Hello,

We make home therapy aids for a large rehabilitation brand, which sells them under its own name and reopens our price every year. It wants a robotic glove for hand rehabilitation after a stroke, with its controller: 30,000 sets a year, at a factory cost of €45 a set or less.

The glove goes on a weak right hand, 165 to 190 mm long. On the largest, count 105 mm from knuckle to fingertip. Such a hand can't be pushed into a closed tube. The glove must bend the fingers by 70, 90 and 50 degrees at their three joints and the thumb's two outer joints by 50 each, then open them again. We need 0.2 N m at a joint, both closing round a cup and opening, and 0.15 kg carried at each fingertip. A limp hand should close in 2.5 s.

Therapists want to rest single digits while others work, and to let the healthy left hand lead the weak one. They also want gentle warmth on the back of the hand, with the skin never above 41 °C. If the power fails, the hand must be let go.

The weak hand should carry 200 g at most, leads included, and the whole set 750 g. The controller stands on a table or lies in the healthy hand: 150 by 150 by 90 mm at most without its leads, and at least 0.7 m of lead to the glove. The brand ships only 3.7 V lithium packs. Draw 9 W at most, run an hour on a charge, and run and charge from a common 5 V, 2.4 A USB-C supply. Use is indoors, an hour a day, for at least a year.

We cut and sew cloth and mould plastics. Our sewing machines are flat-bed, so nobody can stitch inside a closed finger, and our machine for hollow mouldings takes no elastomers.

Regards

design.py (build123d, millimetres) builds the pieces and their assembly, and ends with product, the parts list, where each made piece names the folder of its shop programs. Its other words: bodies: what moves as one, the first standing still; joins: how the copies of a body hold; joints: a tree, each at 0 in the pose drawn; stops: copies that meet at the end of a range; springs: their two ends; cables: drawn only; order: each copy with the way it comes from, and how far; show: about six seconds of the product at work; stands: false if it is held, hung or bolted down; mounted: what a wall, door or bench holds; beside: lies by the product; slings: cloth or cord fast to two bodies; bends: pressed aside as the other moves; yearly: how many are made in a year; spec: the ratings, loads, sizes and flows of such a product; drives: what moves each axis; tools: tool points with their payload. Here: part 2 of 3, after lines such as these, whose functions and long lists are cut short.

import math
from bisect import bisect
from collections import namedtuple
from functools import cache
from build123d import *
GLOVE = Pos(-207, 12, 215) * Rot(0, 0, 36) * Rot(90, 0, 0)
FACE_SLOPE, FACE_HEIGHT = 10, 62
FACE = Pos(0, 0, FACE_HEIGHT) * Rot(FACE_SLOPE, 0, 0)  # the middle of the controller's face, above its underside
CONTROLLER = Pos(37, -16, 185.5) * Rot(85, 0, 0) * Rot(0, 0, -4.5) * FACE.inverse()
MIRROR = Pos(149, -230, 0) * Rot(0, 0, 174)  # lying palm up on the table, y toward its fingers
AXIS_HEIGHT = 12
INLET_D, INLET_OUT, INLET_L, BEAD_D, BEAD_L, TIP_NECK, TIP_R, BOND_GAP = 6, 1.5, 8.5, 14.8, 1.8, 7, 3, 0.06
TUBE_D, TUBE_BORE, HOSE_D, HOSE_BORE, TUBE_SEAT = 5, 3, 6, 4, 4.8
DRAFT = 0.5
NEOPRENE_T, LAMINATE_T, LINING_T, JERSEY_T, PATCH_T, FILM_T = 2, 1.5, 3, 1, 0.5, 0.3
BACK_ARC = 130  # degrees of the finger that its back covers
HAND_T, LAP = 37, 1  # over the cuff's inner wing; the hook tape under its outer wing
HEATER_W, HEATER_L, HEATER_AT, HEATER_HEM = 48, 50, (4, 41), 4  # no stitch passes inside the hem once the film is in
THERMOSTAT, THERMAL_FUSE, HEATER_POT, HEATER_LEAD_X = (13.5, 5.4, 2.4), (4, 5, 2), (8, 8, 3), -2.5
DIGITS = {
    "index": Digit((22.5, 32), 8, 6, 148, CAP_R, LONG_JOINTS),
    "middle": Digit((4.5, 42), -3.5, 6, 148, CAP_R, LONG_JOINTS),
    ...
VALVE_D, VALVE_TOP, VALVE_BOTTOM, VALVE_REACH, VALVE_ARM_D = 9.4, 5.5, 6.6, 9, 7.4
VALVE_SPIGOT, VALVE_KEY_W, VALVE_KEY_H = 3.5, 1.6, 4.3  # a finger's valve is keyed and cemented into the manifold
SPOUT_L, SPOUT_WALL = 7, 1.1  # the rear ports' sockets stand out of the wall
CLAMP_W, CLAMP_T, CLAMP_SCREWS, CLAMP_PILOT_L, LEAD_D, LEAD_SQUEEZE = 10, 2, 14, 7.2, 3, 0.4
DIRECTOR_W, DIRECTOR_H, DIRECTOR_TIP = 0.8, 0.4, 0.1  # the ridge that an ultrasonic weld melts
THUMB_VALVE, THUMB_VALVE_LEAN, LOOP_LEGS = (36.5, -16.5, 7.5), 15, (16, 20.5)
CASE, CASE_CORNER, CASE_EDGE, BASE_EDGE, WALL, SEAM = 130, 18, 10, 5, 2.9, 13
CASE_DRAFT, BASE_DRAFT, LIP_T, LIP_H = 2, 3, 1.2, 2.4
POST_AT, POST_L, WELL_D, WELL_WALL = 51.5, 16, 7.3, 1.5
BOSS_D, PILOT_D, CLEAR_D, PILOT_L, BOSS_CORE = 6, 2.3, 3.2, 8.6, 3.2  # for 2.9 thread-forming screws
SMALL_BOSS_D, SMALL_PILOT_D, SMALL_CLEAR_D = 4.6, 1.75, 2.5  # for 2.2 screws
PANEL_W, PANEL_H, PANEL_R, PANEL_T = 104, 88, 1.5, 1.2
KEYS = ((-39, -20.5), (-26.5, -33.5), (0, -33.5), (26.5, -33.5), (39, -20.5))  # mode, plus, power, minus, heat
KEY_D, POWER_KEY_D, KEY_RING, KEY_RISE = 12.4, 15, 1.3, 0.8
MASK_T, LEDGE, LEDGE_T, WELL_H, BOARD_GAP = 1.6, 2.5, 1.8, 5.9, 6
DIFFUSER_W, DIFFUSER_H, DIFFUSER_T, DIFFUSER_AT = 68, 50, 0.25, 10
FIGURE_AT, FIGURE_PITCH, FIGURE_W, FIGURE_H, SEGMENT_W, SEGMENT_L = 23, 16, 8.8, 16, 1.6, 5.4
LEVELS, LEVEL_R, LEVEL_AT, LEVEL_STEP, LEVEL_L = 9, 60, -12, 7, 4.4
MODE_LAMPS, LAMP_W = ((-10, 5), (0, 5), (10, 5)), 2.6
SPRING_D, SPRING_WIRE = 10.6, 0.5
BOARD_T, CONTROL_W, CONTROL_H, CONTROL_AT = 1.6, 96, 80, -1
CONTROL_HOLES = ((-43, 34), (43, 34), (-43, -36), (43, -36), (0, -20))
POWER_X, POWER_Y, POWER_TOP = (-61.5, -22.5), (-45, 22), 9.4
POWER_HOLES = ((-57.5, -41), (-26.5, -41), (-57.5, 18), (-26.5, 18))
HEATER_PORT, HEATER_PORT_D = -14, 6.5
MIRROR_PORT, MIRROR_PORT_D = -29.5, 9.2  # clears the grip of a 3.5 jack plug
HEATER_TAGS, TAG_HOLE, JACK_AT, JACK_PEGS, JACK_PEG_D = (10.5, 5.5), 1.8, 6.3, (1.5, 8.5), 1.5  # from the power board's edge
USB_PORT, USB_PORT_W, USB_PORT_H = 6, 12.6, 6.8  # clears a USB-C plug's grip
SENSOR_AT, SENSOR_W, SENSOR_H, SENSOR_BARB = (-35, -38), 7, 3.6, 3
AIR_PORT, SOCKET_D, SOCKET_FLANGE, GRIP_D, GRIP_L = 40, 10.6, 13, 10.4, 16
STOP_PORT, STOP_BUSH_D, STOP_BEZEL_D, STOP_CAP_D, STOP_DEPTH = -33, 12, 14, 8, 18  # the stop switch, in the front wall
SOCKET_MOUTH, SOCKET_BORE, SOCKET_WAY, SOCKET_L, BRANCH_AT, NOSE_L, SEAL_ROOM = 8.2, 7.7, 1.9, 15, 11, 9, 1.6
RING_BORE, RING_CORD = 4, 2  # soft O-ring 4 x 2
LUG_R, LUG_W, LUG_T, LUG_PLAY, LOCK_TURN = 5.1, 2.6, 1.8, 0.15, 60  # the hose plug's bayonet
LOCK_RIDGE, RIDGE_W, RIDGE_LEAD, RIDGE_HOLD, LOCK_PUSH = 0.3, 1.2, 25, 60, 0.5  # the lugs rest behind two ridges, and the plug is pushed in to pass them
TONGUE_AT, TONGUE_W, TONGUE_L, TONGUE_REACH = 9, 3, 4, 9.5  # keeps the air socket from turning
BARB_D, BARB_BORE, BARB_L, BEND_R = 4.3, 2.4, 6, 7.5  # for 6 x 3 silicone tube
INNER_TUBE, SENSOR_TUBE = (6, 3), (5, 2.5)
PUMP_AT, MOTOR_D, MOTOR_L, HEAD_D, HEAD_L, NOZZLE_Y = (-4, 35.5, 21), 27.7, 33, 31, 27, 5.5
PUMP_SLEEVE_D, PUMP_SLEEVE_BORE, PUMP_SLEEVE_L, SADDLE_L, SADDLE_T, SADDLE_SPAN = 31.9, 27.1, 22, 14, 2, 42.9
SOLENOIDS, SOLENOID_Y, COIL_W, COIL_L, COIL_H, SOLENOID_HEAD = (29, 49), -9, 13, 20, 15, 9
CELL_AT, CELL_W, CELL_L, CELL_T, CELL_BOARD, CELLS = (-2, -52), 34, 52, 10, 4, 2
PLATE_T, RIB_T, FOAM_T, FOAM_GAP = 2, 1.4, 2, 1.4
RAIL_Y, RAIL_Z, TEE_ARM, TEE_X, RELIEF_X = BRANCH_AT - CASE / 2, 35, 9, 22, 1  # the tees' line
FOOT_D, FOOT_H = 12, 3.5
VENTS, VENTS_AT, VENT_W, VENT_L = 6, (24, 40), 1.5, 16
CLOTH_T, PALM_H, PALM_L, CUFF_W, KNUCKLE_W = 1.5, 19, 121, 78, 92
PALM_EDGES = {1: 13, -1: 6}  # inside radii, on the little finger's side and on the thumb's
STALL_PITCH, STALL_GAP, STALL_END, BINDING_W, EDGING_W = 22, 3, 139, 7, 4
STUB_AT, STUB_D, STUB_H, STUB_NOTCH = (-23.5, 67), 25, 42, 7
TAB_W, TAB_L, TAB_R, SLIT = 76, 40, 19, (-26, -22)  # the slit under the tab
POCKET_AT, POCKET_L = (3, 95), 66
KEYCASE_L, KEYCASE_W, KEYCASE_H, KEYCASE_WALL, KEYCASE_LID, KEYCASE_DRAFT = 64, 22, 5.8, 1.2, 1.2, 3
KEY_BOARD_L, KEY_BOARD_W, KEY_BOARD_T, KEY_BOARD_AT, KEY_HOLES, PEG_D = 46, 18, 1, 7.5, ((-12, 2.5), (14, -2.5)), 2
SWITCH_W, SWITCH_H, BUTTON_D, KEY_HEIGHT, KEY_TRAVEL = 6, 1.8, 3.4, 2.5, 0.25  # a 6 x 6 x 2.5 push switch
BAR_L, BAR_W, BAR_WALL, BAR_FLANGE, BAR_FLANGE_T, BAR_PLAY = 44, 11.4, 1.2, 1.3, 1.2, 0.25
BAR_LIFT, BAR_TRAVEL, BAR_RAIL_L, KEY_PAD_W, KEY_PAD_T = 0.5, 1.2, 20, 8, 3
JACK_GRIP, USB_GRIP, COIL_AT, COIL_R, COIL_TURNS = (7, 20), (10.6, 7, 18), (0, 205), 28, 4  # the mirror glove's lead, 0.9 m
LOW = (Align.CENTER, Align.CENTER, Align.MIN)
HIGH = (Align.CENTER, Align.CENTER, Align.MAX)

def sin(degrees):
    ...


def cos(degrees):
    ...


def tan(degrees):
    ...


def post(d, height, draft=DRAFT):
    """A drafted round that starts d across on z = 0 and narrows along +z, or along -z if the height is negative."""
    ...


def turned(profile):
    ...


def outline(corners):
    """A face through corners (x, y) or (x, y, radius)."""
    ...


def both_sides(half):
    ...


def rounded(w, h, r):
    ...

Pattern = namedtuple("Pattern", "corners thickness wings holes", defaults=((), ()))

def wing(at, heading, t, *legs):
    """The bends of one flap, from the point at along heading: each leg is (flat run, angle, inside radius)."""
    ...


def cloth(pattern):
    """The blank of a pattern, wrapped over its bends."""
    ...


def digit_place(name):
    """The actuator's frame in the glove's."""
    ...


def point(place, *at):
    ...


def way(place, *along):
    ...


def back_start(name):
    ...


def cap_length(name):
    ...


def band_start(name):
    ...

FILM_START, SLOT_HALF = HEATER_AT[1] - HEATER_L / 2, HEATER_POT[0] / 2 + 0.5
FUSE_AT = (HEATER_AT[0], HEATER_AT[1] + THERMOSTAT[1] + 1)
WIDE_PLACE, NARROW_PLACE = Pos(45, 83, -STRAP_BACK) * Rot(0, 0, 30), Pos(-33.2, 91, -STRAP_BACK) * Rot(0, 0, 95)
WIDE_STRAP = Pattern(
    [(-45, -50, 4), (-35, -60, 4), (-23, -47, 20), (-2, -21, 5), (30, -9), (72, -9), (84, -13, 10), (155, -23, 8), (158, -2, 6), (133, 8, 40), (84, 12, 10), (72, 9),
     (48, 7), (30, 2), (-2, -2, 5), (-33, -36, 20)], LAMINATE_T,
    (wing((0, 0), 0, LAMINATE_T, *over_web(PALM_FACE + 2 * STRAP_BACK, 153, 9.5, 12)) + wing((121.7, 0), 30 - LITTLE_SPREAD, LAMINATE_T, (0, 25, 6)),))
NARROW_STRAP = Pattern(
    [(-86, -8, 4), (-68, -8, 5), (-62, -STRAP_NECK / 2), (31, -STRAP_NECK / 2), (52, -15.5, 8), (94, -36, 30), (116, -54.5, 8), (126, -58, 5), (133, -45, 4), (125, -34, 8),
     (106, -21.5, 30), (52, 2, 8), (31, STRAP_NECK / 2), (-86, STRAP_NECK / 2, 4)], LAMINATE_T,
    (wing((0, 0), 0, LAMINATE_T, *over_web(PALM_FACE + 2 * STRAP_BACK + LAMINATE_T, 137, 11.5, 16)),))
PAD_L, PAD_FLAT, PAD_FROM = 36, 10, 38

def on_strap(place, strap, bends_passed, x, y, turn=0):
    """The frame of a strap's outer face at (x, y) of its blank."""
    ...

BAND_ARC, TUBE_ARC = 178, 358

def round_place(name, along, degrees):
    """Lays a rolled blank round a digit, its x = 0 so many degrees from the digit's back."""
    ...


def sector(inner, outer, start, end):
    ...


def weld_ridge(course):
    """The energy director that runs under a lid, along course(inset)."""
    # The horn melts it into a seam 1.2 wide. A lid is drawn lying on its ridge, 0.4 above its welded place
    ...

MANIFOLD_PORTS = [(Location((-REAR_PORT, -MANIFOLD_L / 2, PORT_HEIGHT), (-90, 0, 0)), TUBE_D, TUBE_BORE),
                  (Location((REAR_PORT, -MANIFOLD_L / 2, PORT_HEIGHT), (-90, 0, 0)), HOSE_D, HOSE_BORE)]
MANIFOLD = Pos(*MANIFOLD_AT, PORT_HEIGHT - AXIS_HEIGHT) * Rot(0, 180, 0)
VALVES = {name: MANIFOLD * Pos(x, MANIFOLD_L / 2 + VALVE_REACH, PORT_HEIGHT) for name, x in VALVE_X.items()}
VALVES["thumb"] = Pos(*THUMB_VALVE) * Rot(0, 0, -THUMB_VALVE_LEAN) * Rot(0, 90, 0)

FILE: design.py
def tube(path, d, bore):
    with BuildPart() as piece:
        with BuildSketch(Plane(path @ 0, z_dir=path % 0)):
            Circle(d / 2)
            Circle(bore / 2, mode=Mode.SUBTRACT)
        sweep(path=path)
    return piece.part


def lead_between(start, start_way, first, end, end_way, last, *through, pull=0.42):
    """A path that runs straight for first and last at its ends, and curves between them."""
    a, b = start + start_way * first, end - end_way * last
    reach = pull * (b - a).length
    curve = Edge.make_spline([a, *through, b], [start_way, end_way], scale=False) if through else Edge.make_bezier(a, a + start_way * reach, b - end_way * reach, b)
    return Wire([Edge.make_line(start, a), curve, Edge.make_line(b, end)])


def branch_tube(name):
    valve, digit = VALVES[name], digit_place(name)
    return tube(lead_between(point(valve, 0, VALVE_REACH - TUBE_SEAT, 0), way(valve, 0, 1, 0), TUBE_SEAT + 0.3,
                             point(digit, 0, AXIS_HEIGHT, INLET_L), way(digit, 0, 0, 1), INLET_L + INLET_OUT + 0.3), TUBE_D, TUBE_BORE)


def make_thumb_loop():
    port, valve = MANIFOLD * MANIFOLD_PORTS[0][0], VALVES["thumb"]
    return tube(lead_between(point(port, 0, 0, TUBE_SEAT), way(port, 0, 0, -1), LOOP_LEGS[0],
                             point(valve, 0, TUBE_SEAT - VALVE_REACH - VALVE_SPIGOT, 0), way(valve, 0, 1, 0), LOOP_LEGS[1], pull=0.64), TUBE_D, TUBE_BORE)


# The hose's course inside its sleeve: a point, the width of the flattened sleeve there, and the side on which the heater lead lies.
SLEEVE_COURSE = [
    ((-230.5, 10, 168), 12, (1, 0.3, 0)), ((-234, 9, 155), 11, (0.5, 0.9, 0)), ((-235, 7, 140), 11, (0.4, 0.9, 0)), ((-235, 5, 124), 11, (0.9, 0.4, 0)),
    ((-235, 4, 113), 17, (1, 0.1, 0)), ((-232, 0, 88), 17, (1, 0.3, 0)), ((-226, -5, 60), 16, (0.6, 0.8, 0.1)), ((-214, -10, 37), 16, (0.3, 1, 0.2)),
    ((-196, -16, 20), 16, (0.2, 1, 0.2)), ((-172, -24, 8), 16, (0.1, 1, 0.1)), ((-141, -27, 4.05), 16, (0, 1, 0)), ((-105, -17, 4.4), 16, (-0.3, 1, 0)),
    ((-59, 1, 6), 16, (-0.3, 1, 0)), ((-11, 12, 8), 16, (-0.1, 1, 0.1)), ((30, 13, 11), 17, (0, 0.9, 0.4)), ((58, 16, 17), 19, (-0.2, 0.5, 0.8)),
    ((87, 35, 24), 20, (-0.2, 0.1, 1)), ((105, 66, 32), 19, (-0.7, 0, 0.7)), ((90, 95, 43), 16, (-0.4, -0.8, 0.5)), ((62, 98, 53), 16, (0.2, -0.7, 0.6)),
    ((37, 79, 61), 12, (0.3, -0.4, 0.8)), ((19, 52, 64), 11, (0, 0, 1))]
HOSE_LOOP = [(10, 27, 65), (11, 3, 63), (26, -12, 60), (48, -12, 62), (64, -1, 71)]  # from the sleeve to the plug
SLEEVE_T, SLEEVE_WALL = 7.8, 0.4
LEAD_OFFSET = (HOSE_D + LEAD_D) / 2 + 0.1
SOCKET = Pos(AIR_PORT, -CASE / 2, SEAM) * Rot(-90, 0, 0) * Rot(0, 0, -90)  # z into the case, x up
STOP_SWITCH = Pos(STOP_PORT, -CASE / 2, SEAM) * Rot(-90, 0, 0)  # z into the case
FLANGE_T, HOSE_SEAT = 1.7, 9
PLUG_AT = -FLANGE_T - LOCK_PUSH  # the grip's shoulder
LUG_AT = -PLUG_AT - 0.1  # from that shoulder to the back of the socket's flange


@cache
def hose_path():
    port, plug = GLOVE * MANIFOLD * MANIFOLD_PORTS[1][0], CONTROLLER * SOCKET
    return lead_between(point(port, 0, 0, TUBE_SEAT), way(port, 0, 0, -1), TUBE_SEAT + SPOUT_L + 0.5,
                        point(plug, 0, 0, PLUG_AT + HOSE_SEAT - GRIP_L), way(plug, 0, 0, 1), HOSE_SEAT + 0.5, *[at for at, _, _ in SLEEVE_COURSE], *HOSE_LOOP)


@cache
def sleeve_stations(count=60):
    """At even steps, a plane on the hose's middle line, with x toward the lead, and the sleeve's width."""
    curve = hose_path().edges().sort_by(SortBy.LENGTH)[-1]
    marks, stations = [curve.param_at_point(at) for at, _, _ in SLEEVE_COURSE], []
    for u in (marks[0] + (marks[-1] - marks[0]) * k / count for k in range(count + 1)):
        k = min(bisect(marks, u), len(marks) - 1)
        share, ahead = (u - marks[k - 1]) / (marks[k] - marks[k - 1]), curve % u
        (_, width, side), (_, next_width, next_side) = SLEEVE_COURSE[k - 1:k + 1]
        side = Vector(side) * (1 - share) + Vector(next_side) * share
        stations.append((Plane(curve @ u, x_dir=side - ahead * side.dot(ahead), z_dir=ahead), width + (next_width - width) * share))
    return stations


def make_air_hose():
    return tube(hose_path(), HOSE_D, HOSE_BORE)


def make_hose_sleeve():
    def ring(plane, a, b):
        sides = [[plane.from_local_coords((LEAD_D / 2 + a * cos(t), b * sin(t), 0)) for t in range(start, start + 181, 30)] for start in (0, 180)]
        return Wire([Edge.make_spline(side, parameters=list(range(7))) for side in sides])

    def rings(inset):
        return [ring(plane, width / 2 - inset, SLEEVE_T / 2 - inset) for plane, width in sleeve_stations()]

    outer, inner = rings(0), rings(SLEEVE_WALL)
    with BuildPart() as sleeve:  # drawn tight at both ends
        add(Solid(Shell([*Shell.make_loft(outer).faces(), *Shell.make_loft(inner).faces(), *[Face(outer[k], [inner[k]]) for k in (0, -1)]])))
    return sleeve.part


def make_hose_plug():
    grip, shank, nose = GRIP_D / 2, SOCKET_MOUTH / 2 - 0.1, SOCKET_BORE / 2 - 0.15
    ribs = [(r, -z - dz) for z in (1.6, 4, 6.4, 8.8) for r, dz in ((grip, 0), (grip - 0.7, 0.2), (grip - 0.7, 1), (grip, 1.2))]
    with BuildPart() as plug:  # pushed in and twisted: its lugs catch behind the socket's flange, and its end face seals on the socket's O-ring
        add(turned([(HOSE_D / 2 + 1, -GRIP_L), (grip - 0.5, -11.4), (grip, -11.2), *reversed(ribs), (grip, -0.05), (shank, 0),
                    (shank, LUG_AT + LUG_T + 0.1), (nose, LUG_AT + LUG_T + 0.7),
                    (nose, NOSE_L - 0.5), (nose - 0.5, NOSE_L)]))
        with BuildSketch(Plane.XY.offset(LUG_AT)):
            Circle(LUG_R)
            Rectangle(LUG_W, 2 * LUG_R + 1, mode=Mode.INTERSECT)
        extrude(amount=LUG_T)
        with Locations((0, 0, -GRIP_L)):
            add([post(HOSE_D + 3 * BOND_GAP, HOSE_SEAT), post(HOSE_BORE, GRIP_L - 1, 1)], mode=Mode.SUBTRACT)
        with Locations((0, 0, NOSE_L)):
            add(post(BARB_BORE, -NOSE_L - 1), mode=Mode.SUBTRACT)
    return plug.part


BARREL_D, BARREL_L, BARREL_PIN, BARREL_DEPTH, BARREL_AXIS, HEATER_GRIP_L = 4, 13, 1.7, 8.5, 3.6, 12  # DC plug 4.0 x 1.7, too thick for the mirror glove's jack
HEATER_SOCKET = Pos(POWER_X[0] - 0.3, HEATER_PORT, POWER_TOP + BARREL_AXIS) * Rot(0, 90, 0)  # z into the case, x down


def make_heater_plug_barrel():
    with BuildPart() as barrel:
        Cylinder(BARREL_D / 2, BARREL_L, align=LOW)
        with Locations((0, 0, BARREL_L)):
            Cylinder(BARREL_PIN / 2, BARREL_DEPTH, align=HIGH, mode=Mode.SUBTRACT)
    return barrel.part


def make_heater_plug_grip():
    with BuildPart() as grip:
        add(turned([(2.2, -HEATER_GRIP_L), (3, -7.5), (4.5, -7.3), (4.5, -5.8), (3.6, -5.2), (3.6, -2.2), (4.5, -1.6), (4.5, 0)]))
    return grip.part


def make_heater_socket():
    with BuildPart() as socket:  # DC barrel socket 4.0 x 1.7
        with Locations((BARREL_AXIS - 3.25, 0, 0)):
            Box(6.5, 6.4, 11.5, align=LOW)
        Cylinder(BARREL_D / 2 - 0.02, BARREL_DEPTH, align=LOW, mode=Mode.SUBTRACT)  # to its spring contact
        with Locations((0, 0, BARREL_DEPTH)):
            Cylinder(BARREL_PIN / 2 - 0.02, BARREL_DEPTH - 1, align=HIGH)
    return socket.part


# ================================================================ controller
RECESS = PANEL_T + MASK_T
POSTS = [(x, y, FACE_HEIGHT + y * tan(FACE_SLOPE) - POST_L) for x in (-POST_AT, POST_AT) for y in (-POST_AT, POST_AT)]
SOLENOID_BOSS = (sum(SOLENOIDS) / 2, SOLENOID_Y, SEAM + COIL_H / 2 + FOAM_GAP)
SADDLE_X = PUMP_AT[0] - PUMP_SLEEVE_L / 2 - 3
SADDLE_BOSSES = [(SADDLE_X, PUMP_AT[1] + side * SADDLE_SPAN / 2, PUMP_AT[2]) for side in (-1, 1)]
CELL_SPAN = CELL_L + 9.6
CELL_MIDDLE = (CELL_AT[0], CELL_AT[1] + CELL_L / 2, WALL + CELLS * CELL_T + 2 * FOAM_GAP)
CELL_BOSSES = [(CELL_MIDDLE[0], CELL_MIDDLE[1] + side * CELL_SPAN / 2, CELL_MIDDLE[2]) for side in (-1, 1)]
TALL_BOSSES = [SOLENOID_BOSS, *SADDLE_BOSSES, *CELL_BOSSES]


def case_outline(inset):
    return outline(rounded(CASE - 2 * inset, CASE - 2 * inset, CASE_CORNER - inset))


@cache
def upper_body(inset):
    with BuildPart(mode=Mode.PRIVATE) as body:
        extrude(Pos(0, 0, SEAM) * case_outline(inset), FACE_HEIGHT + 10, taper=CASE_DRAFT)
        split(bisect_by=Plane(FACE).offset(-inset), keep=Keep.BOTTOM)
        fillet(body.faces().sort_by(Axis.Z)[-1].edges(), CASE_EDGE - inset)
    return body.part


@cache
def base_body(inset):
    with BuildPart(mode=Mode.PRIVATE) as body:
        extrude(Pos(0, 0, SEAM) * case_outline(inset), inset - SEAM, taper=BASE_DRAFT)
        fillet(body.faces().sort_by(Axis.Z)[0].edges(), BASE_EDGE - inset)
    return body.part


def ports(outward=1.0):
    """The openings for the sockets, which the seam runs through."""
    mirror_axis, usb_axis = POWER_TOP + 2.5, POWER_TOP + 1.6
    with BuildPart(mode=Mode.PRIVATE) as openings:
        with BuildSketch(Plane.YZ.offset(-CASE / 2 - outward)):
            with Locations((HEATER_PORT, SEAM)):
                Circle(HEATER_PORT_D / 2)
            with Locations((MIRROR_PORT, (SEAM + mirror_axis) / 2)):
                SlotCenterToCenter(SEAM - mirror_axis, MIRROR_PORT_D, rotation=90)
            with Locations((USB_PORT, usb_axis)):
                RectangleRounded(USB_PORT_W, USB_PORT_H, 1.4)
        extrude(amount=outward + WALL + 0.7)
        with Locations(SOCKET * Pos(0, 0, -outward)):
            Cylinder(SOCKET_D / 2 + 0.1, outward + WALL + 0.7, align=LOW)
        with Locations(STOP_SWITCH * Pos(0, 0, -outward)):
            Cylinder(STOP_BUSH_D / 2 + BOND_GAP, outward + WALL + 0.7, align=LOW)
    return openings.part


def under_face(grow, top, bottom):
    """A prism along the mould's pull, between two depths under the face."""
    shear = RECESS * tan(FACE_SLOPE)
    plan = outline(rounded(PANEL_W + 2 * grow, PANEL_H + shear + 2 * grow, max(PANEL_R + grow, 1)))
    return Solid.extrude(FACE * Pos(0, shear / 2 - top * tan(FACE_SLOPE), -top) * plan, (0, 0, (top - bottom) / cos(FACE_SLOPE)))


@cache
def make_upper_shell():
    with BuildPart() as shell:
        add(upper_body(0))
        add(upper_body(WALL), mode=Mode.SUBTRACT)
        extrude(Pos(0, 0, SEAM) * case_outline(WALL - LIP_T - 0.1), LIP_H + 0.2, mode=Mode.SUBTRACT)
        add(under_face(2, 1, RECESS + LEDGE_T))  # the ledge that the light mask lies on
        add([under_face(0.15, -1, RECESS), under_face(-LEDGE, 1, RECESS + LEDGE_T + 1)], mode=Mode.SUBTRACT)
        with Locations(*POSTS):
            add(post(BOSS_D, POST_L - 1.6, -DRAFT))
            add(post(PILOT_D, POST_L - 3.2), mode=Mode.SUBTRACT)
        add(ports(), mode=Mode.SUBTRACT)
    return shell.part


def rib(x, y, length, width, top):
    return Solid.extrude_taper(Pos(x, y, WALL - 0.5) * Face.make_rect(length, width), (0, 0, top - WALL + 0.5), DRAFT)


def well_bore(x, y, top):
    return Pos(x, y) * post(WELL_D, top - PLATE_T)


@cache
def make_base():
    with BuildPart() as base:  # all that stands on its floor
        add(base_body(0))
        add(base_body(WALL), mode=Mode.SUBTRACT)
        extrude(Pos(0, 0, SEAM) * (case_outline(WALL - LIP_T) - case_outline(WALL)), LIP_H, dir=(0, 0, 1))
        with Locations((*VENTS_AT, 0)), GridLocations(2 * VENT_W + 1, 0, VENTS, 1):  # the pump breathes through these
            Box(VENT_W, VENT_L, WALL, align=LOW, mode=Mode.SUBTRACT)
        add(ports(), mode=Mode.SUBTRACT)
        gaps = [(MIRROR_PORT, MIRROR_PORT_D), (HEATER_PORT, HEATER_PORT_D), (USB_PORT, USB_PORT_W)]
        for at, size in [((WALL - CASE / 2, y, SEAM), (2 * WALL, w + 1)) for y, w in gaps] + [((x, WALL - CASE / 2, SEAM), (d + 1, 2 * WALL)) for x, d in ((AIR_PORT, SOCKET_D), (STOP_PORT, STOP_BUSH_D))]:
            with Locations(at):
                Box(*size, LIP_H, align=LOW, mode=Mode.SUBTRACT)
        for x, y, top in POSTS:
            with Locations((x, y, 1)):
                add(post(WELL_D + 2 * WELL_WALL, top - 1))
            add(well_bore(x, y, top), mode=Mode.SUBTRACT)
            with Locations((x, y, top)):
                Cylinder(CLEAR_D / 2, PLATE_T, align=HIGH, mode=Mode.SUBTRACT)
        for side in (-1, 1):  # the pump's cradle
            with BuildPart():
                add(rib(SADDLE_X + side * SADDLE_L / 2, PUMP_AT[1], RIB_T + 0.2, PUMP_SLEEVE_D - 6, PUMP_AT[2] - 11))
                with Locations((SADDLE_X, *PUMP_AT[1:])):
                    Cylinder(PUMP_SLEEVE_D / 2, PUMP_SLEEVE_L, rotation=(0, 90, 0), mode=Mode.SUBTRACT)
        for side in (-1, 1):  # the solenoid valves' cradle
            with BuildPart():
                add(rib(SOLENOID_BOSS[0], SOLENOID_Y + side * COIL_L / 3, SOLENOIDS[1] - SOLENOIDS[0] + COIL_W + 3.4, RIB_T, SEAM - COIL_H / 2 + 3))
                with Locations(*[(x, SOLENOID_Y, SEAM) for x in SOLENOIDS]):
                    Box(COIL_W + 0.2, COIL_L, COIL_H, mode=Mode.SUBTRACT)
            add([rib(x, SOLENOID_Y + side * (COIL_L + 0.3 + RIB_T) / 2, 8, RIB_T, SEAM - COIL_H / 2 + 1.2) for x in SOLENOIDS])
        for side in (-1, 1):  # a fork for the air socket's tongue
            add(rib(AIR_PORT + side * (TONGUE_W / 2 + 3.1), TONGUE_AT - CASE / 2, 6, RIB_T + 0.2, SEAM - SOCKET_D / 2 - 0.3))
        for side in (-1, 1):  # the cell's bay
            add(rib(CELL_MIDDLE[0] + side * (CELL_W + 1 + RIB_T) / 2, CELL_MIDDLE[1] - 6, RIB_T, CELL_L - 18, WALL + 7))
            add([rib(CELL_MIDDLE[0] + x, CELL_MIDDLE[1] + side * (CELL_L + 1 + RIB_T) / 2, 8, RIB_T, WALL + 7) for x in (-11, 11)])
        for x, y, top in TALL_BOSSES:  # cored from below, so that the pins for their pilot holes are short
            with Locations((x, y, top)):
                add(post(BOSS_D, 2 - top, -DRAFT))
                add(post(PILOT_D, -PILOT_L), mode=Mode.SUBTRACT)
            with Locations((x, y)):
                add(post(BOSS_CORE, top - PILOT_L - PLATE_T), mode=Mode.SUBTRACT)
        with Locations(*[(x, y, POWER_TOP - BOARD_T) for x, y in POWER_HOLES]):
            add(post(SMALL_BOSS_D, 2 + BOARD_T - POWER_TOP, -DRAFT))
            add(post(SMALL_PILOT_D, 1.8 + BOARD_T - POWER_TOP), mode=Mode.SUBTRACT)
    return base.part


def make_panel():
    with BuildPart() as panel:
        with BuildSketch():
            RectangleRounded(PANEL_W, PANEL_H, PANEL_R)
        extrude(amount=-PANEL_T)
        with BuildSketch():  # a raised ring guides the finger to each touch key
            for key in KEYS:
                radius = (KEY_D if key[0] else POWER_KEY_D) / 2
                with Locations(key):
                    Circle(radius)
                    Circle(radius - KEY_RING, mode=Mode.SUBTRACT)
        extrude(amount=KEY_RISE)
    return panel.part


# Each lamp: x, y and the angle of its window. Segments a to g of four figures, then the colon, the level bar and the modes.
FIGURES = [((k - 1.5) * FIGURE_PITCH, FIGURE_AT) for k in range(4)]
SEGMENTS = [(0, FIGURE_H / 2, 0), (FIGURE_W / 2, FIGURE_H / 4, 90), (FIGURE_W / 2, -FIGURE_H / 4, 90), (0, -FIGURE_H / 2, 0),
            (-FIGURE_W / 2, -FIGURE_H / 4, 90), (-FIGURE_W / 2, FIGURE_H / 4, 90), (0, 0, 0)]
FIGURE_LAMPS = [[(fx + x, fy + y, turn) for x, y, turn in SEGMENTS] for fx, fy in FIGURES]
COLON_LAMPS = [(0, FIGURE_AT + side * FIGURE_H / 4, 90) for side in (1, -1)]
LEVEL_LAMPS = [(LEVEL_R * sin(a), LEVEL_AT + LEVEL_R * (1 - cos(a)), a) for a in ((k - (LEVELS - 1) / 2) * LEVEL_STEP for k in range(LEVELS))]
MASK_WALL, GATE_ROOM = 1.1, 0.6
DIFFUSER = Pattern(rounded(DIFFUSER_W, DIFFUSER_H, 2), DIFFUSER_T)  # each window glows as a whole bar on it, right under the panel


def make_diffuser():
    return cloth(DIFFUSER)


def diffuser_recess():
    return Solid.extrude(Pos(0, DIFFUSER_AT) * outline(rounded(DIFFUSER_W + 0.6, DIFFUSER_H + 0.6, 2)), (0, 0, -DIFFUSER_T))


@cache
def make_light_mask():
    windows = [(lamp, SEGMENT_L) for figure in FIGURE_LAMPS for lamp in figure] + [(lamp, LEVEL_L) for lamp in LEVEL_LAMPS]
    windows += [(lamp, LAMP_W) for lamp in COLON_LAMPS + [(x, y, 0) for x, y in MODE_LAMPS]]
    underside, rim = Plane.XY.offset(-MASK_T), SEGMENT_W + 2 * MASK_WALL
    with BuildPart() as mask:  # a well closes round each lamp, from the board up to the diffuser
        with BuildSketch():
            with Locations((0, -GATE_ROOM / 2)):
                RectangleRounded(PANEL_W, PANEL_H - GATE_ROOM, PANEL_R)
            with Locations(*KEYS):
                Circle(SPRING_D / 2 + 0.4, mode=Mode.SUBTRACT)
        extrude(amount=-MASK_T)
        with BuildSketch(underside):
            with Locations(*FIGURES):
                Rectangle(FIGURE_W + rim, FIGURE_H + rim)
            with Locations((0, FIGURE_AT)):
                Rectangle(FIGURE_PITCH - FIGURE_W, FIGURE_H / 2 + LAMP_W + 2 * MASK_WALL)
            with Locations(*MODE_LAMPS):
                Rectangle(LAMP_W + 2 * MASK_WALL, rim)
            with Locations((0, LEVEL_AT + LEVEL_R)):
                add(sector(LEVEL_R - rim / 2, LEVEL_R + rim / 2, -90 - LEVELS * LEVEL_STEP / 2, -90 + LEVELS * LEVEL_STEP / 2))
        extrude(amount=WELL_H, dir=(0, 0, -1), taper=DRAFT)
        foot = -MASK_T - WELL_H
        pockets = [Pos(x, y, foot) * Rot(0, 0, turn) * Face.make_rect(length, SEGMENT_W) for (x, y, turn), length in windows]
        add([Solid.extrude_taper(face, (0, 0, -foot), DRAFT) for face in pockets], mode=Mode.SUBTRACT)
        pockets = [Pos(x, y + side * FIGURE_H / 4, foot) * Face.make_rect(FIGURE_W - rim, FIGURE_H / 2 - rim) for x, y in FIGURES for side in (1, -1)]
        add([Solid.extrude_taper(face, (0, 0, WELL_H), DRAFT) for face in pockets], mode=Mode.SUBTRACT)
        with Locations(*[(x, y, -MASK_T - BOARD_GAP) for x, y in CONTROL_HOLES]):
            add(post(SMALL_BOSS_D, BOARD_GAP + 0.2, -DRAFT))
            add(post(SMALL_PILOT_D, BOARD_GAP), mode=Mode.SUBTRACT)
        add(diffuser_recess(), mode=Mode.SUBTRACT)
    return mask.part


def circuit_board(middle, size, thickness, holes, hole_d):
    with BuildPart() as board:
        with BuildSketch():
            with Locations(middle):
                RectangleRounded(*size, 2)
            with Locations(*holes):
                Circle(hole_d / 2, mode=Mode.SUBTRACT)
        extrude(amount=thickness)
    return board.part


CONTROL_OUTLINE = ((0, CONTROL_AT), (CONTROL_W, CONTROL_H))
POWER_OUTLINE = ((sum(POWER_X) / 2, sum(POWER_Y) / 2), (POWER_X[1] - POWER_X[0], POWER_Y[1] - POWER_Y[0]))
KEY_OUTLINE = ((KEY_BOARD_AT, 0), (KEY_BOARD_L, KEY_BOARD_W))


def make_control_board():
    return circuit_board(*CONTROL_OUTLINE, BOARD_T, CONTROL_HOLES, SMALL_CLEAR_D)


def make_power_board():
    with BuildPart() as board:
        add(circuit_board(*POWER_OUTLINE, BOARD_T, POWER_HOLES, SMALL_CLEAR_D))
        for places, y, d in ((HEATER_TAGS, HEATER_PORT, TAG_HOLE), (JACK_PEGS, MIRROR_PORT, JACK_PEG_D)):
            with Locations(*[(POWER_X[0] + x, y) for x in places]):
                Hole(d / 2)
    return board.part


def make_switch_board():
    return circuit_board(*KEY_OUTLINE, KEY_BOARD_T, KEY_HOLES, PEG_D + 0.2)


def make_touch_spring():  # three coils between closed ends, 10 long when free, drawn as a sleeve
    return tube(Edge.make_line((0, 0, 0), (0, 0, BOARD_GAP + MASK_T)), SPRING_D, SPRING_D - 2 * SPRING_WIRE)


def barb(length=BARB_L, d=BARB_D):
    """A barbed nozzle along z from 0."""
    return turned([(0.44 * d, 0), (0.44 * d, length - 2.6), (d / 2, length - 2.5), (0.44 * d, length)])


SOCKET_FLOOR, CHAMBER_D, CHAMBER_END = PLUG_AT + NOSE_L + SEAL_ROOM, 4, SOCKET_L - 1.8


def socket_room():
    """The mouth for the plug's shank, a lead-in, the bore that grips the O-ring, the floor on which that seals, and the chamber under the barb."""
    mouth, bore = SOCKET_MOUTH / 2, SOCKET_BORE / 2
    return turned([(mouth + 0.3, -FLANGE_T), (mouth, 0.3 - FLANGE_T), (mouth, LUG_T + LOCK_PUSH + 0.3), (bore + 0.02, LUG_T + LOCK_PUSH + 1.4), (bore - 0.02, SOCKET_FLOOR),
                   (CHAMBER_D / 2, SOCKET_FLOOR), (CHAMBER_D / 2 - 0.1, CHAMBER_END)])


def lock_ridge():
    """The O-ring, squeezed by a fifth, holds a lug behind it with 7 N; a push of 20 N lifts the lug over."""
    with BuildPart(mode=Mode.PRIVATE) as ridge:
        with BuildSketch(Plane.XZ.offset(-SOCKET_MOUTH / 2)):
            Trapezoid(RIDGE_W, LOCK_RIDGE, RIDGE_HOLD, RIDGE_LEAD, align=(Align.CENTER, Align.MIN))
        extrude(amount=SOCKET_MOUTH / 2 - LUG_R - LUG_PLAY)
    return ridge.part


def make_air_socket():
    neck, flange, inner, ridge = SOCKET_D / 2, SOCKET_FLANGE / 2, WALL + 0.4, lock_ridge()
    window = 2 * (LUG_R * sin(LOCK_TURN / 2) + LUG_W / 2 * cos(LOCK_TURN / 2))
    with BuildPart() as socket:  # its two flanges lie either side of the wall, and the shells close on its neck
        add(turned([(flange, -FLANGE_T), (flange, -0.1), (neck, -0.1), (neck, inner), (flange, inner + 0.05), (flange, inner + FLANGE_T),
                    (neck, inner + FLANGE_T + 0.05), (neck, SOCKET_L - 0.1), (1, SOCKET_L)]))
        with Locations(Location((neck - 1, 0, BRANCH_AT), (0, 90, 0))):
            add(barb(BARB_L + 1))
        with Locations((-TONGUE_REACH / 2, 0, TONGUE_AT)):
            Box(TONGUE_REACH, TONGUE_W, TONGUE_L)
        add(socket_room(), mode=Mode.SUBTRACT)
        with BuildSketch(Plane.XY.offset(-FLANGE_T)):  # the lugs go in by these grooves
            Circle(LUG_R + LUG_PLAY)
            Rectangle(LUG_W + 2 * LUG_PLAY, SOCKET_FLANGE, rotation=-LOCK_TURN / 2, mode=Mode.INTERSECT)
        extrude(amount=FLANGE_T - 0.1, mode=Mode.SUBTRACT)
        with Locations((0, 0, -0.1)):  # and turn in these windows, to their far ends
            Box(window, SOCKET_FLANGE, LUG_T + LOCK_PUSH + 0.1, align=LOW, mode=Mode.SUBTRACT)
        with Locations((0, 0, -0.1)), PolarLocations(0, 2):
            add(ridge)
        with Locations(Location((neck + BARB_L, 0, BRANCH_AT), (0, -90, 0))):
            add(post(SOCKET_WAY, neck + BARB_L), mode=Mode.SUBTRACT)
    return socket.part


def make_stop_switch():
    cap, bezel, bush, nut = STOP_CAP_D / 2, STOP_BEZEL_D / 2, STOP_BUSH_D / 2, WALL + 0.5
    with BuildPart() as switch:  # drawn released, in one with its cap; bezel and nut lie either side of the wall
        add(turned([(cap - 0.5, -7), (cap, -6.5), (cap, -FLANGE_T), (bezel, -FLANGE_T), (bezel, -0.1), (bush, -0.1), (bush, nut), (bezel, nut), (bezel, nut + 2),
                    (bush - 0.5, nut + 2), (bush - 0.5, STOP_DEPTH - 4)]))
        with Locations((0, 0, STOP_DEPTH - 4)), GridLocations(5, 0, 2, 1):  # solder tags
            Box(2, 0.6, 4, align=LOW)
    return switch.part


def nozzles(*places, d=BARB_D, length=BARB_L + 1):
    """The bored nozzles of a bought unit."""
    return [place * (barb(length, d) - Solid.make_cylinder(d * BARB_BORE / BARB_D / 2, length)) for place in places]


def make_pump_motor():
    with BuildPart() as motor:
        Cylinder(MOTOR_D / 2, MOTOR_L, align=HIGH)
        fillet(motor.edges().sort_by(Axis.Z)[0], 1)
        with Locations((0, 0, -MOTOR_L)):
            Cylinder(3.2, 1.6, align=HIGH)
            with GridLocations(0, 17, 1, 2):  # solder tags
                Box(2, 0.4, 3, align=HIGH)
    return motor.part


def make_pump_head():
    with BuildPart() as head:  # crank case, three-cup diaphragm, valve plate and cover
        Cylinder(HEAD_D / 2, HEAD_L, align=LOW)
        for z in (13, 19, 23):
            with Locations((0, 0, z)):
                Cylinder(HEAD_D / 2, 0.5, mode=Mode.SUBTRACT)
                Cylinder(HEAD_D / 2 - 0.4, 0.5)
        with Locations((0, 0, HEAD_L)):
            with PolarLocations(HEAD_D / 2 - 3, 3):
                Cylinder(1.6, 1.2, align=LOW)
        add(nozzles(Pos(0, -NOZZLE_Y, HEAD_L), Pos(0, NOZZLE_Y, HEAD_L)))
    return head.part

def make_pump_sleeve():
    return tube(Edge.make_line((0, 0, -PUMP_SLEEVE_L / 2), (0, 0, PUMP_SLEEVE_L / 2)), PUMP_SLEEVE_D, PUMP_SLEEVE_BORE)


def make_pump_saddle():
    inner, length = PUMP_SLEEVE_D / 2 - 0.25, SADDLE_SPAN + BOSS_D + 0.6
    with BuildPart() as saddle:  # it squeezes the rubber sleeve
        with BuildSketch(Plane.YZ):
            Circle(inner + SADDLE_T)
            Rectangle(length, 2 * SADDLE_T)
            Circle(inner, mode=Mode.SUBTRACT)
        extrude(amount=SADDLE_L, both=True)
        with BuildSketch():
            RectangleRounded(SADDLE_L, length - 0.2, 3)
        extrude(amount=PUMP_SLEEVE_D, taper=1, mode=Mode.INTERSECT)
        with GridLocations(0, SADDLE_SPAN, 1, 2):
            Hole(CLEAR_D / 2)
    return saddle.part


def hold_down(length, width, holes):
    with BuildPart() as plate:
        with BuildSketch():
            RectangleRounded(length, width, 3)
            with Locations(*holes):
                Circle(CLEAR_D / 2, mode=Mode.SUBTRACT)
        extrude(amount=PLATE_T)
    return plate.part


def make_solenoid_plate():
    return hold_down(SOLENOIDS[1] - SOLENOIDS[0] + COIL_W, COIL_L - 2, [(0, 0)])


def make_cell_plate():
    return hold_down(16, CELL_SPAN + 7, [(0, -CELL_SPAN / 2), (0, CELL_SPAN / 2)])


def make_solenoid_frame():
    with BuildPart() as frame:  # with the port that is open at rest
        Box(COIL_W, COIL_L, COIL_H)
        Box(COIL_W, COIL_L - 2.4, COIL_H - 2.4, mode=Mode.SUBTRACT)
        add(nozzles(Location((0, -COIL_L / 2, 0), (90, 0, 0))))
    return frame.part


def make_solenoid_coil():
    with BuildPart() as coil:
        Cylinder(COIL_W / 2 - 0.5, COIL_L - 2.4, rotation=(90, 0, 0))
    return coil.part


def make_solenoid_head():
    with BuildPart() as head:  # the common port looks up; the port that is shut at rest looks along y
        with Locations((0, (COIL_L + SOLENOID_HEAD) / 2, 0)):
            Box(COIL_W - 1, SOLENOID_HEAD, COIL_W - 1)
        fillet(head.edges().filter_by(Axis.Y), 2.5)
        add(nozzles(Location((0, COIL_L / 2 + SOLENOID_HEAD, 0), (-90, 0, 0)), Pos(0, (COIL_L + SOLENOID_HEAD) / 2, (COIL_W - 1) / 2)))
    return head.part


def make_tee(last=BARB_D):
    arms = [(Rot(0, 90, 0), BARB_D), (Rot(0, 0, 0), BARB_D), (Rot(0, -90, 0), last)]
    with BuildPart() as tee:
        add([arm * barb(TEE_ARM, d) for arm, d in arms])
        Box(5, 5, 5)
        add([arm * Solid.make_cylinder(d * BARB_BORE / BARB_D / 2, TEE_ARM) for arm, d in arms], mode=Mode.SUBTRACT)
    return tee.part


def make_relief_valve():
    with BuildPart() as valve:
        Cylinder(4.5, 14, align=HIGH)
        chamfer(valve.edges().sort_by(Axis.Z)[0], 1)
        add(nozzles(Location()))
    return valve.part


def make_pressure_sensor():
    with BuildPart() as sensor:
        Box(SENSOR_W, SENSOR_W, SENSOR_H, align=LOW)
        add(nozzles(Pos(0, 0, SENSOR_H), d=SENSOR_BARB))
    return sensor.part


def make_cell():
    with BuildPart() as cell:  # a pack of two pouch cells 103450 in parallel
        with Locations(*[(0, (CELL_L - CELL_BOARD) / 2, (k + 0.5) * CELL_T) for k in range(CELLS)]):
            add(Solid.extrude(Plane.XZ.offset((CELL_L - CELL_BOARD) / 2) * outline(rounded(CELL_W, CELL_T, CELL_T * 0.3)), (0, CELL_L - CELL_BOARD, 0)))
        with Locations((0, CELL_L - CELL_BOARD / 2, CELLS * CELL_T / 2)):  # the protection board, taped in
            Box(CELL_W - 3, CELL_BOARD, CELLS * CELL_T - 2)
    return cell.part


def make_foot():
    with BuildPart() as foot:
        Cone(FOOT_D / 2 - 0.8, FOOT_D / 2, FOOT_H, align=HIGH)
        fillet(foot.edges().sort_by(Axis.Z)[0], 1.1)
    return foot.part


# The air inside the controller, from nozzle to nozzle
# The draw valve's common port leads to the glove, and the push valve's is open to the room. At rest both are open to the pump's outlet, and so
# to each other: without power the glove vents both ways, past the pump. Powered, the draw valve puts the glove on the inlet, the push valve the room.
NOZZLE_X, COMMON_Y, COMMON_Z = PUMP_AT[0] + HEAD_L + 1, SOLENOID_Y + (COIL_L + SOLENOID_HEAD) / 2, SEAM + (COIL_W - 1) / 2 + 1
OUTLET_Y, INLET_Y, ARCH_Z, TEE_SEAT = PUMP_AT[1] - NOZZLE_Y, PUMP_AT[1] + NOZZLE_Y, 34, 3.2
RELIEF_Y, BRIDGE_L = RAIL_Y + TEE_ARM + BARB_L + 3, TEE_ARM + BARB_L + 2
REST_PORTS, POWERED_PORTS = SOLENOID_Y - COIL_L / 2, SOLENOID_Y + COIL_L / 2 + SOLENOID_HEAD
# A bridge is a stub tube, a tee and a cross tube, from one valve's port to the other's.
BRIDGES = [Pos(SOLENOIDS[0], REST_PORTS, SEAM) * Rot(0, 0, 180), Pos(SOLENOIDS[1], POWERED_PORTS, SEAM)]
INNER_TUBES = {
    "Outlet": [(NOZZLE_X, OUTLET_Y, PUMP_AT[2]), (40, OUTLET_Y, PUMP_AT[2]), (40, 14, ARCH_Z), (40, -25, ARCH_Z), (SOLENOIDS[0], -53, 28),
               (SOLENOIDS[0], -53, SEAM), (SOLENOIDS[0], REST_PORTS - BRIDGE_L - TEE_SEAT, SEAM)],
    "Inlet": [(NOZZLE_X, INLET_Y, PUMP_AT[2]), (35, INLET_Y, PUMP_AT[2]), (SOLENOIDS[1], 46, SEAM), (SOLENOIDS[1], POWERED_PORTS + BRIDGE_L + TEE_SEAT, SEAM)],
    "Stub": [(0, 1, 0), (0, BRIDGE_L - TEE_SEAT, 0)],
    "Cross": [(-TEE_SEAT, BRIDGE_L, 0), (SOLENOIDS[0] - SOLENOIDS[1], BRIDGE_L, 0), (SOLENOIDS[0] - SOLENOIDS[1], 1, 0)],
    "Glove line": [(SOLENOIDS[0], COMMON_Y, COMMON_Z), (SOLENOIDS[0], COMMON_Y, ARCH_Z), (SOLENOIDS[0], -10, ARCH_Z), (TEE_X, -30, RAIL_Z), (TEE_X, RAIL_Y + TEE_SEAT, RAIL_Z)],
    "Riser": [(AIR_PORT, RAIL_Y, SEAM + SOCKET_D / 2 + 0.3), (AIR_PORT, RAIL_Y, RAIL_Z), (TEE_X + TEE_SEAT, RAIL_Y, RAIL_Z)],
    "Tee": [(TEE_X - TEE_SEAT, RAIL_Y, RAIL_Z), (RELIEF_X + TEE_SEAT, RAIL_Y, RAIL_Z)],
    "Relief": [(RELIEF_X, RAIL_Y + TEE_SEAT, RAIL_Z), (RELIEF_X, RELIEF_Y - 0.5, RAIL_Z)],
    "Sensor": [(RELIEF_X - TEE_SEAT, RAIL_Y, RAIL_Z), (SENSOR_AT[0], RAIL_Y, RAIL_Z), (*SENSOR_AT, RAIL_Z), (*SENSOR_AT, POWER_TOP + SENSOR_H + 1)]}


def inner_tube(name):
    corners = INNER_TUBES[name]
    with BuildLine() as course:
        FilletPolyline(*corners, radius=BEND_R) if len(corners) > 2 else Line(*corners)
    return tube(course.wire(), *(SENSOR_TUBE if name == "Sensor" else INNER_TUBE))


# ================================================================ mirror glove
PALM_FLARE = math.degrees(math.atan((KNUCKLE_W - CUFF_W) / 2 / PALM_L))
FORKS = (STALL_PITCH, 0, -STALL_PITCH)  # between the fingers


def palm_wings(thickness, over=0):
    """The bends that turn a panel down to the back at both sides of the hand, so far over the palm's inner face."""
    return tuple(wing((side * CUFF_W / 2, 0), 90 - side * (90 + PALM_FLARE), thickness, (-radius - CLOTH_T, -90, radius + over)) for side, radius in PALM_EDGES.items())


def side_seams(wings, length):
    """For each of those wings, the two ends of the blank's edge that is sewn to the back."""
    seams = []
    for (bend,), (side, radius) in zip(wings, PALM_EDGES.items()):
        start = bend.start + bend.way * (bend.length + PALM_H - CLOTH_T - radius)
        seams.append([(start.X + side * along * sin(PALM_FLARE), start.Y + along * cos(PALM_FLARE)) for along in (0, length)][::side])
    return seams


# Palm and back are cut flat, each with four tongues. A fourchette joins them round each fork, so that a stall is 67 to 72 round inside without stretch.
FORK_EDGES = [(x + dx, *rest) for x in FORKS for dx, *rest in both_sides([(STALL_GAP / 2, STALL_END), (STALL_GAP / 2, PALM_L, STALL_GAP / 2 - 0.1)])]
PALM_WINGS, BINDING_WINGS = palm_wings(CLOTH_T), palm_wings(JERSEY_T, CLOTH_T)
PALM_SEAMS = side_seams(PALM_WINGS, STALL_END)
MIRROR_PALM = Pattern([*PALM_SEAMS[0], *FORK_EDGES, *PALM_SEAMS[1]], CLOTH_T, PALM_WINGS,
                      ([(STUB_AT[0] + x, STUB_AT[1] + y, r) for x, y, r in rounded(STUB_D - 2 * CLOTH_T, STUB_D - 2 * CLOTH_T, STUB_D / 2 - CLOTH_T - 0.2)],))
CUFF_BINDING = Pattern([corner for seam in side_seams(BINDING_WINGS, BINDING_W) for corner in seam], JERSEY_T, BINDING_WINGS)
FORK_LEG, FORK_WING = STALL_END - PALM_L - STALL_GAP / 2, wing((0, 0), 0, CLOTH_T, (0, 180, STALL_GAP / 2))
FOURCHETTE = Pattern([(x, y) for y, x in both_sides([((PALM_H - CLOTH_T) / 2, -FORK_LEG), ((PALM_H - CLOTH_T) / 2, FORK_WING[0].length + FORK_LEG)])], CLOTH_T, (FORK_WING,))
# The back's opening runs on as a slit to the cuff's edge, so that the cuff opens wide once the tab is lifted.
BACK_OPENING = [(-34, TAB_L + 2, 5), (-36, 76, 10), (8, 62, 12), (10, TAB_L, 6)]
STALL_SIDE = CUFF_W / 2 + STALL_END * tan(PALM_FLARE)
MIRROR_BACK = Pattern([(-CUFF_W / 2, 0), (SLIT[0], 0), (SLIT[0], TAB_L, 1), *BACK_OPENING, (SLIT[1], TAB_L, 4), (SLIT[1], 0),
                       (CUFF_W / 2, 0), (STALL_SIDE, STALL_END), *FORK_EDGES, (-STALL_SIDE, STALL_END)], CLOTH_T)
OPENING_BINDING = Pattern([(14, TAB_L + 1), (12, 65, 16), (-40, 81.5, 14), (-38, TAB_L + 1), (-34, TAB_L + 1), *BACK_OPENING[1:3], (10, TAB_L + 1)], JERSEY_T)


def tab_outline(inset):
    x, low, high = TAB_W / 2 - inset, inset, TAB_L - inset
    return [(-x, low, 1), (x, low, TAB_R - inset), (x, high, TAB_R - inset), (-x, high, 1)]


WRIST_TAB = Pattern(tab_outline(0), CLOTH_T)
TAB_BINDING = Pattern(tab_outline(0), JERSEY_T, holes=([(max(x, SLIT[0]), y, r) for x, y, r in tab_outline(EDGING_W)],))  # it also doubles the tab's sewn root
STUB_WING = wing((0, 0), 0, CLOTH_T, (0, TUBE_ARC, STUB_D / 2 - CLOTH_T))
STUB_GIRTH, STUB_L = STUB_WING[0].length, STUB_H - PALM_H
MIRROR_THUMB = Pattern(  # two lobes, with a notch at the seam and another opposite
    [(0, 0), (STUB_GIRTH, 0), (STUB_GIRTH, STUB_L - STUB_NOTCH), (0.85 * STUB_GIRTH, STUB_L, 8), (0.65 * STUB_GIRTH, STUB_L, 8), (STUB_GIRTH / 2, STUB_L - STUB_NOTCH, 3),
     (0.35 * STUB_GIRTH, STUB_L, 8), (0.15 * STUB_GIRTH, STUB_L, 8), (0, STUB_L - STUB_NOTCH)], CLOTH_T, (STUB_WING,))
KEY_BOARD_TOP = KEYCASE_WALL + KEY_BOARD_T
BAR_ROOF = KEY_BOARD_TOP + KEY_HEIGHT + KEY_PAD_T
BAR_RISE = BAR_LIFT + DIRECTOR_H
KEYCASE_TOP = BAR_ROOF + BAR_WALL + BAR_RISE + 0.1
POCKET_WINGS = tuple(wing((0, 0), heading, CLOTH_T, (KEYCASE_W / 2 - 1, 70, 2)) for heading in (90, -90))
POCKET_HALF = KEYCASE_W / 2 - 1 + POCKET_WINGS[0][0].length + (KEYCASE_TOP - 2 * (1 - cos(70))) / sin(70)
POCKET = Pattern([(-POCKET_L / 2, -POCKET_HALF), (POCKET_L / 2, -POCKET_HALF), (POCKET_L / 2, POCKET_HALF), (-POCKET_L / 2, POCKET_HALF)], CLOTH_T, POCKET_WINGS)


def make_mirror_palm():
    return cloth(MIRROR_PALM)


def make_fourchette():
    return cloth(FOURCHETTE)


def make_cuff_binding():
    return cloth(CUFF_BINDING)


def make_tab_binding():
    return cloth(TAB_BINDING)


def make_mirror_back():
    return cloth(MIRROR_BACK)


def make_opening_binding():
    return cloth(OPENING_BINDING)


def make_mirror_thumb():
    return cloth(MIRROR_THUMB)


def make_wrist_tab():
    return cloth(WRIST_TAB)


def make_switch_pocket():
    return cloth(POCKET)


MICRO_USB_W, MICRO_USB_DROP = 9, 0.6  # opening for a micro USB B socket, whose flange is 8 wide and reaches 0.3 below the board's face


def make_switch_tray():
    floor = KEYCASE_WALL
    with BuildPart() as tray:
        with BuildSketch(Plane.XY.offset(KEYCASE_H)):
            RectangleRounded(KEYCASE_L, KEYCASE_W, 3)
        extrude(amount=-KEYCASE_H, taper=KEYCASE_DRAFT)
        with BuildSketch(Plane.XY.offset(KEYCASE_H)):
            RectangleRounded(KEYCASE_L - 2 * KEYCASE_WALL, KEYCASE_W - 2 * KEYCASE_WALL, 3 - KEYCASE_WALL)
        extrude(amount=floor - KEYCASE_H, taper=DRAFT, mode=Mode.SUBTRACT)
        with Locations(*[(x, y, floor) for x, y in KEY_HOLES]):
            add(post(PEG_D, KEY_BOARD_T + 1))
        with BuildSketch(Plane.XY.offset(KEYCASE_H)):
            with Locations((KEYCASE_L / 2, 0)):
                Rectangle(4 * KEYCASE_WALL, MICRO_USB_W)
        extrude(amount=KEY_BOARD_TOP - MICRO_USB_DROP - KEYCASE_H, taper=KEYCASE_DRAFT, mode=Mode.SUBTRACT)
    return tray.part


def make_switch_lid():
    room, rib_h = KEYCASE_H - KEY_BOARD_TOP, DIRECTOR_H + 0.7

    def on_rim(inset):
        return outline(rounded(KEYCASE_L - KEYCASE_WALL - 2 * inset, KEYCASE_W - KEYCASE_WALL - 2 * inset, 3 - KEYCASE_WALL / 2 - inset))

    with BuildPart() as lid:  # its window guides the key bar
        add(weld_ridge(on_rim))
        with Locations((KEYCASE_L / 2, 0)):
            Box(4 * KEYCASE_WALL, MICRO_USB_W, 1, mode=Mode.SUBTRACT)
        with BuildSketch():
            RectangleRounded(KEYCASE_L, KEYCASE_W, 3)
            RectangleRounded(BAR_L + 2 * BAR_PLAY, BAR_W + 2 * BAR_PLAY, 3, mode=Mode.SUBTRACT)
        extrude(amount=KEYCASE_LID)
        with GridLocations(0, KEYCASE_W - 3 * KEYCASE_WALL - 0.2, 1, 2):  # these ribs locate it for welding
            Box(KEYCASE_L - 2 * KEYCASE_WALL - 4, KEYCASE_WALL, rib_h, align=HIGH)
        with Locations((1.5 * KEYCASE_WALL + 0.1 - KEYCASE_L / 2, 0)):
            Box(KEYCASE_WALL, KEYCASE_W / 2, rib_h, align=HIGH)
        with Locations(*[(KEYCASE_L / 2 - 4, side * 7) for side in (1, -1)]):  # these hold the board down beside its socket
            add(post(2, -room))
    return lid.part


def make_push_switch_body():
    with BuildPart() as body:
        Box(SWITCH_W, SWITCH_W, SWITCH_H, align=LOW)
        with GridLocations(0, 4, 1, 2):  # solder legs
            Box(7, 0.7, 0.3, align=LOW)
        add(turned([(BUTTON_D / 2 + 0.55, 0.5), (BUTTON_D / 2 + 0.55, 1 + KEY_TRAVEL), (BUTTON_D / 2 + 0.05, 1 + KEY_TRAVEL), (BUTTON_D / 2 + 0.05, SWITCH_H)]), mode=Mode.SUBTRACT)
    return body.part


def make_push_switch_button():
    with BuildPart() as button:
        add(turned([(BUTTON_D / 2 + 0.5, 0.5 + KEY_TRAVEL), (BUTTON_D / 2 + 0.5, 1 + KEY_TRAVEL), (BUTTON_D / 2, 1 + KEY_TRAVEL), (BUTTON_D / 2, KEY_HEIGHT)]))
    return button.part


BAR_FOOT = KEYCASE_H - BAR_LIFT - BAR_FLANGE_T


def make_key_bar():
    # It lies on the switch by a foam pad, under the middle and ring finger, and trips it after 0.55. Pressed at one end, it rocks on the flange at the other.
    # After 1.2 its two rails land on the board: of a grip of 100 N the pad passes 10 to 15 N to the switch, and the bar is stressed to 12 MPa
    foot = Plane.XY.offset(BAR_FOOT)
    with BuildPart() as bar:
        with BuildSketch(foot):
            RectangleRounded(BAR_L, BAR_W, 3)
        extrude(amount=BAR_ROOF + BAR_WALL - BAR_FOOT, taper=1)
        fillet(bar.faces().sort_by(Axis.Z)[-1].edges(), 0.8)
        with BuildSketch(foot):
            RectangleRounded(BAR_L + 2 * BAR_FLANGE, BAR_W + 2 * BAR_FLANGE, 3)
        extrude(amount=BAR_FLANGE_T)
        with BuildSketch(foot):
            RectangleRounded(BAR_L - 2 * BAR_WALL, BAR_W - 2 * BAR_WALL, 3 - BAR_WALL)
        extrude(amount=BAR_ROOF - BAR_FOOT, taper=1, mode=Mode.SUBTRACT)
        with BuildSketch(foot):
            with GridLocations(0, BAR_W - BAR_WALL / 2, 1, 2):
                Rectangle(BAR_RAIL_L, BAR_WALL)
        extrude(amount=KEY_BOARD_TOP + BAR_TRAVEL - BAR_FOOT)
    return bar.part


def make_jack_plug():
    d, length = JACK_GRIP
    with BuildPart() as plug:  # 3.5 x 14 jack plug
        add(turned([(LEAD_D / 2 + 0.5, 0), (d / 2, 6), (d / 2, length), (1.75, length), (1.75, length + 13), (0.8, length + 14)]))
    return plug.part


def make_micro_usb_plug():
    with BuildPart() as plug:  # micro USB B plug
        Box(*USB_GRIP, align=LOW)
        fillet(plug.edges().filter_by(Axis.Z), 2)
        with Locations((0, 0, USB_GRIP[2])):
            Box(6.85, 1.8, 5.4, align=LOW)
    return plug.part


def make_heating_film():
    with BuildPart() as film:  # thermostat and thermal fuse are bonded to the middle of the heated field, on the side away from the skin
        with BuildSketch():
            with Locations(HEATER_AT):
                RectangleRounded(HEATER_W, HEATER_L, 4)
        extrude(amount=FILM_T)
        for at, size in ((HEATER_AT, THERMOSTAT), (FUSE_AT, THERMAL_FUSE), ((HEATER_LEAD_X, FILM_START + HEATER_POT[1] / 2), HEATER_POT)):
            with Locations(at):
                Box(*size, align=HIGH)
    return film.part


def pan_head_screw(d, length):
    head, height = 1.9 * d, 0.83 * d
    with BuildPart() as screw:
        add(turned([(0.1 * d, -length), (d / 2, 0.8 * d - length), (d / 2, 0), (head / 2, 0), (head / 2, 0.5 * height), (0.32 * head, height)]))
        with Locations((0, 0, height)):
            for turn in (0, 90):
                Box(0.5 * head, 0.12 * head, 0.55 * height, rotation=(0, 0, turn), align=HIGH, mode=Mode.SUBTRACT)
    return screw.part


def make_o_ring():
    with BuildPart() as ring:
        Torus((RING_BORE + RING_CORD) / 2, RING_CORD / 2)
    return ring.part


# ================================================================ where the copies stand
ACTUATORS = {name: GLOVE * digit_place(name) for name in DIGITS}
LONG = [name for name, digit in DIGITS.items() if digit.clips == 6]
SHORT = [name for name in DIGITS if name not in LONG]
CLIPS = [(name, number) for name, digit in DIGITS.items() for number in range(1, digit.clips + 1)]


def back_place(name):
    return GLOVE * round_place(name, back_start(name), BACK_ARC / 2)


def band_place(name, side):
    """The band's back (side 1) or its palm side (-1)."""
    return GLOVE * round_place(name, band_start(name), side * (360 - BAND_ARC) / 2)


def cap_places(*names):
    """For each digit, the half on its back and the half on its palm side."""
    return [ACTUATORS[name] * Pos(0, -DIGITS[name].radius, DIGITS[name].tip - cap_length(name)) * Rot(90, turn, 0) for name in names for turn in (180, 0)]


# The ends of the straps, on their outer faces: the palm's end, then the back's
WIDE_ENDS = [GLOVE * on_strap(WIDE_PLACE, WIDE_STRAP, 3, 135.5, -6, -4), GLOVE * on_strap(WIDE_PLACE, WIDE_STRAP, 0, -32, -45, 48)]
NARROW_ENDS = [GLOVE * on_strap(NARROW_PLACE, NARROW_STRAP, 2, 108, -34.5, -36), GLOVE * on_strap(NARROW_PLACE, NARROW_STRAP, 0, -75, -1.5)]
PAD_PLACE = GLOVE * on_strap(WIDE_PLACE, WIDE_STRAP, 1, PAD_FROM, 0) * Pos(0, 0, 2 * LAMINATE_T) * Rot(180, 0, 0)
CUFF_TAPE = GLOVE * Pos(13, 24, HAND_T)

CONTROL_BOARD = CONTROLLER * FACE * Pos(0, 0, -RECESS - BOARD_GAP - BOARD_T)
PUMP = CONTROLLER * Pos(*PUMP_AT) * Rot(0, 90, 0)
SADDLE = CONTROLLER * Pos(SADDLE_X, *PUMP_AT[1:])
SOLENOID_PLACES = [CONTROLLER * Pos(x, SOLENOID_Y, SEAM) for x in SOLENOIDS]
TEES = [Pos(TEE_X, RAIL_Y, RAIL_Z) * Rot(-90, 0, 0), *[bridge * Pos(0, BRIDGE_L) * Rot(0, -90, 90) for bridge in BRIDGES]]
CELL = CONTROLLER * Pos(*CELL_AT, WALL + FOAM_GAP)
HOSE_PLUG = CONTROLLER * SOCKET * Pos(0, 0, PLUG_AT) * Rot(0, 0, LOCK_TURN / 2)
HEATER_PLUG = CONTROLLER * HEATER_SOCKET * Pos(0, 0, BARREL_DEPTH - BARREL_L)
MIRROR_FLOOR = MIRROR * Pos(0, 0, JERSEY_T + 2 * CLOTH_T)  # the inner face of the mirror glove's back
PALM = MIRROR_FLOOR * Pos(0, 0, PALM_H)
KEYCASE = PALM * Pos(*POCKET_AT)
PUSH_SWITCH = KEYCASE * Pos(0, 0, KEY_BOARD_TOP)
UPWARD = Rot(180, 0, 0)
